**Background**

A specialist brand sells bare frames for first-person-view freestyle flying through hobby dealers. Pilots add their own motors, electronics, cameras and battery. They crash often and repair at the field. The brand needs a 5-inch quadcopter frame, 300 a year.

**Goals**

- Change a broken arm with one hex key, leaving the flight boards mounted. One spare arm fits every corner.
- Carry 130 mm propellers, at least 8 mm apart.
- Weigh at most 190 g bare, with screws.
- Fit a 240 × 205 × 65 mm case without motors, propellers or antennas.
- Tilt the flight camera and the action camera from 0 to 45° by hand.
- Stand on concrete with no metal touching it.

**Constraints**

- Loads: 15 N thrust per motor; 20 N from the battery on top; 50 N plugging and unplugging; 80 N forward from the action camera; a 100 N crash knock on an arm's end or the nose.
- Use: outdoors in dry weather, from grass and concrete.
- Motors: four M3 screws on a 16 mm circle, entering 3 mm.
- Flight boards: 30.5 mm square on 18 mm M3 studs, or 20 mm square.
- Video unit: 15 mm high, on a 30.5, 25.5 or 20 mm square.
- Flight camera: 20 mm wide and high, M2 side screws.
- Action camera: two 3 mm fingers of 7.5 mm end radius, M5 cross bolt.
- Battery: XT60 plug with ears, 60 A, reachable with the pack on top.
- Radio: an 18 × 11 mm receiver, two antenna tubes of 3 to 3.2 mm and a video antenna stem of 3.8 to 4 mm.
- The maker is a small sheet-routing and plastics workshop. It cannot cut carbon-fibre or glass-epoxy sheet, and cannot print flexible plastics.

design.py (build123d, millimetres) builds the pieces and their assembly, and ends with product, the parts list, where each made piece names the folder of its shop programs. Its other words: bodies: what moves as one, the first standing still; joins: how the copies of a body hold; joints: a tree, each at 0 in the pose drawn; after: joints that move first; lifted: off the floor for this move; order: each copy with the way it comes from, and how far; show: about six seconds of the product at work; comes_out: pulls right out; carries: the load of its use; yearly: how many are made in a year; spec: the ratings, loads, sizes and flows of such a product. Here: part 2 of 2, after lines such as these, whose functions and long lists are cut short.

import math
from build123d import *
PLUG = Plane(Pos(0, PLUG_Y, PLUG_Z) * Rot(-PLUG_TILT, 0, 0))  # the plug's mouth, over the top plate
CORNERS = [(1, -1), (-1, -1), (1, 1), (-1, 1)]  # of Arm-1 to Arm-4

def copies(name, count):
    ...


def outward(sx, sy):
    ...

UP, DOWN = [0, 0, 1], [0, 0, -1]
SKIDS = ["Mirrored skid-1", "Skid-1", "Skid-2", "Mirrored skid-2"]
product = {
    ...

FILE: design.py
    # The core is built upside down. The keys drop onto the nuts' shanks, and the key and stack screws, left half a turn slack, make four pockets that hold the arms as they slide in.
    "order": [
        {"put": ["Middle plate-1"]},
        {"put": copies("Key nut", 2) + copies("Root insert", 4), "from": UP, "travel": 10},
        {"put": copies("Key", 2), "from": DOWN, "travel": 10},
        {"put": ["Bottom plate-1"], "from": DOWN, "travel": 10},
        {"put": copies("Key screw", 2), "from": DOWN, "travel": 20},
        {"put": copies("Stack screw", 4), "from": DOWN, "travel": 35},
        *[{"put": [arm_copy], "from": outward(*corner), "travel": 40} for arm_copy, corner in zip(copies("Arm", 4), CORNERS)],
        {"put": copies("Arm screw", 4) + copies("Tail screw", 2), "from": DOWN, "travel": 25},
        {"put": copies("Standoff", 6), "from": UP, "travel": 25},
        {"put": ["Chin bumper-1"], "from": DOWN, "travel": 10},
        {"put": copies("Chin spacer", 2), "from": DOWN, "travel": 10},
        {"put": copies("Chin screw", 2), "from": DOWN, "travel": 15},
        {"put": copies("Nose standoff", 2), "from": UP, "travel": 35},
        {"put": ["Antenna holder-1", "Receiver holder-1"], "from": UP, "travel": 30},
        {"group": "right cheek", "steps": [{"put": ["Side plate-1"]}, {"put": ["Right insert-1"], "from": [0, -1, 0], "travel": 25}]},
        {"put": ["@right cheek"], "from": UP, "travel": 40},
        {"group": "left cheek", "steps": [{"put": ["Side plate-2"]}, {"put": ["Left insert-1"], "from": [0, -1, 0], "travel": 25}]},
        {"put": ["@left cheek"], "from": UP, "travel": 40},
        {"put": ["Top plate-1"], "from": UP, "travel": 15},
        {"put": copies("Top screw", 2), "from": UP, "travel": 15},
        {"put": ["Camera mount-1"], "from": UP, "travel": 15},
        {"put": copies("Flange spacer", 4), "from": UP, "travel": 20},
        {"put": ["Clamp plate-1"], "from": UP, "travel": 20},
        {"put": copies("Clamp screw", 4), "from": UP, "travel": 30},
        {"group": "plug", "steps": [
            {"put": ["Plug holder-1"]},
            {"put": ["Plug housing-1", *copies("Plug pin", 2)], "from": list(-PLUG.z_dir), "travel": 20},
            {"put": copies("Plug screw", 2), "from": list(-PLUG.z_dir), "travel": 20}]},
        {"put": ["@plug"], "from": UP, "travel": 25},
        {"put": ["Spacer-9", "Spacer-10"], "from": UP, "travel": 20},
        {"put": copies("Holder screw", 2), "from": UP, "travel": 25},
        {"put": ["Battery pad-1"], "from": UP, "travel": 20},
        *[step for k, skid_copy in enumerate(SKIDS, 1) for step in (
            {"group": f"skid {k}", "steps": [{"put": [skid_copy]}, {"put": [f"Spacer-{2 * k - 1}", f"Spacer-{2 * k}"], "from": UP, "travel": 10}]},
            {"put": [f"@skid {k}"], "from": DOWN, "travel": 15})],
    ],
}
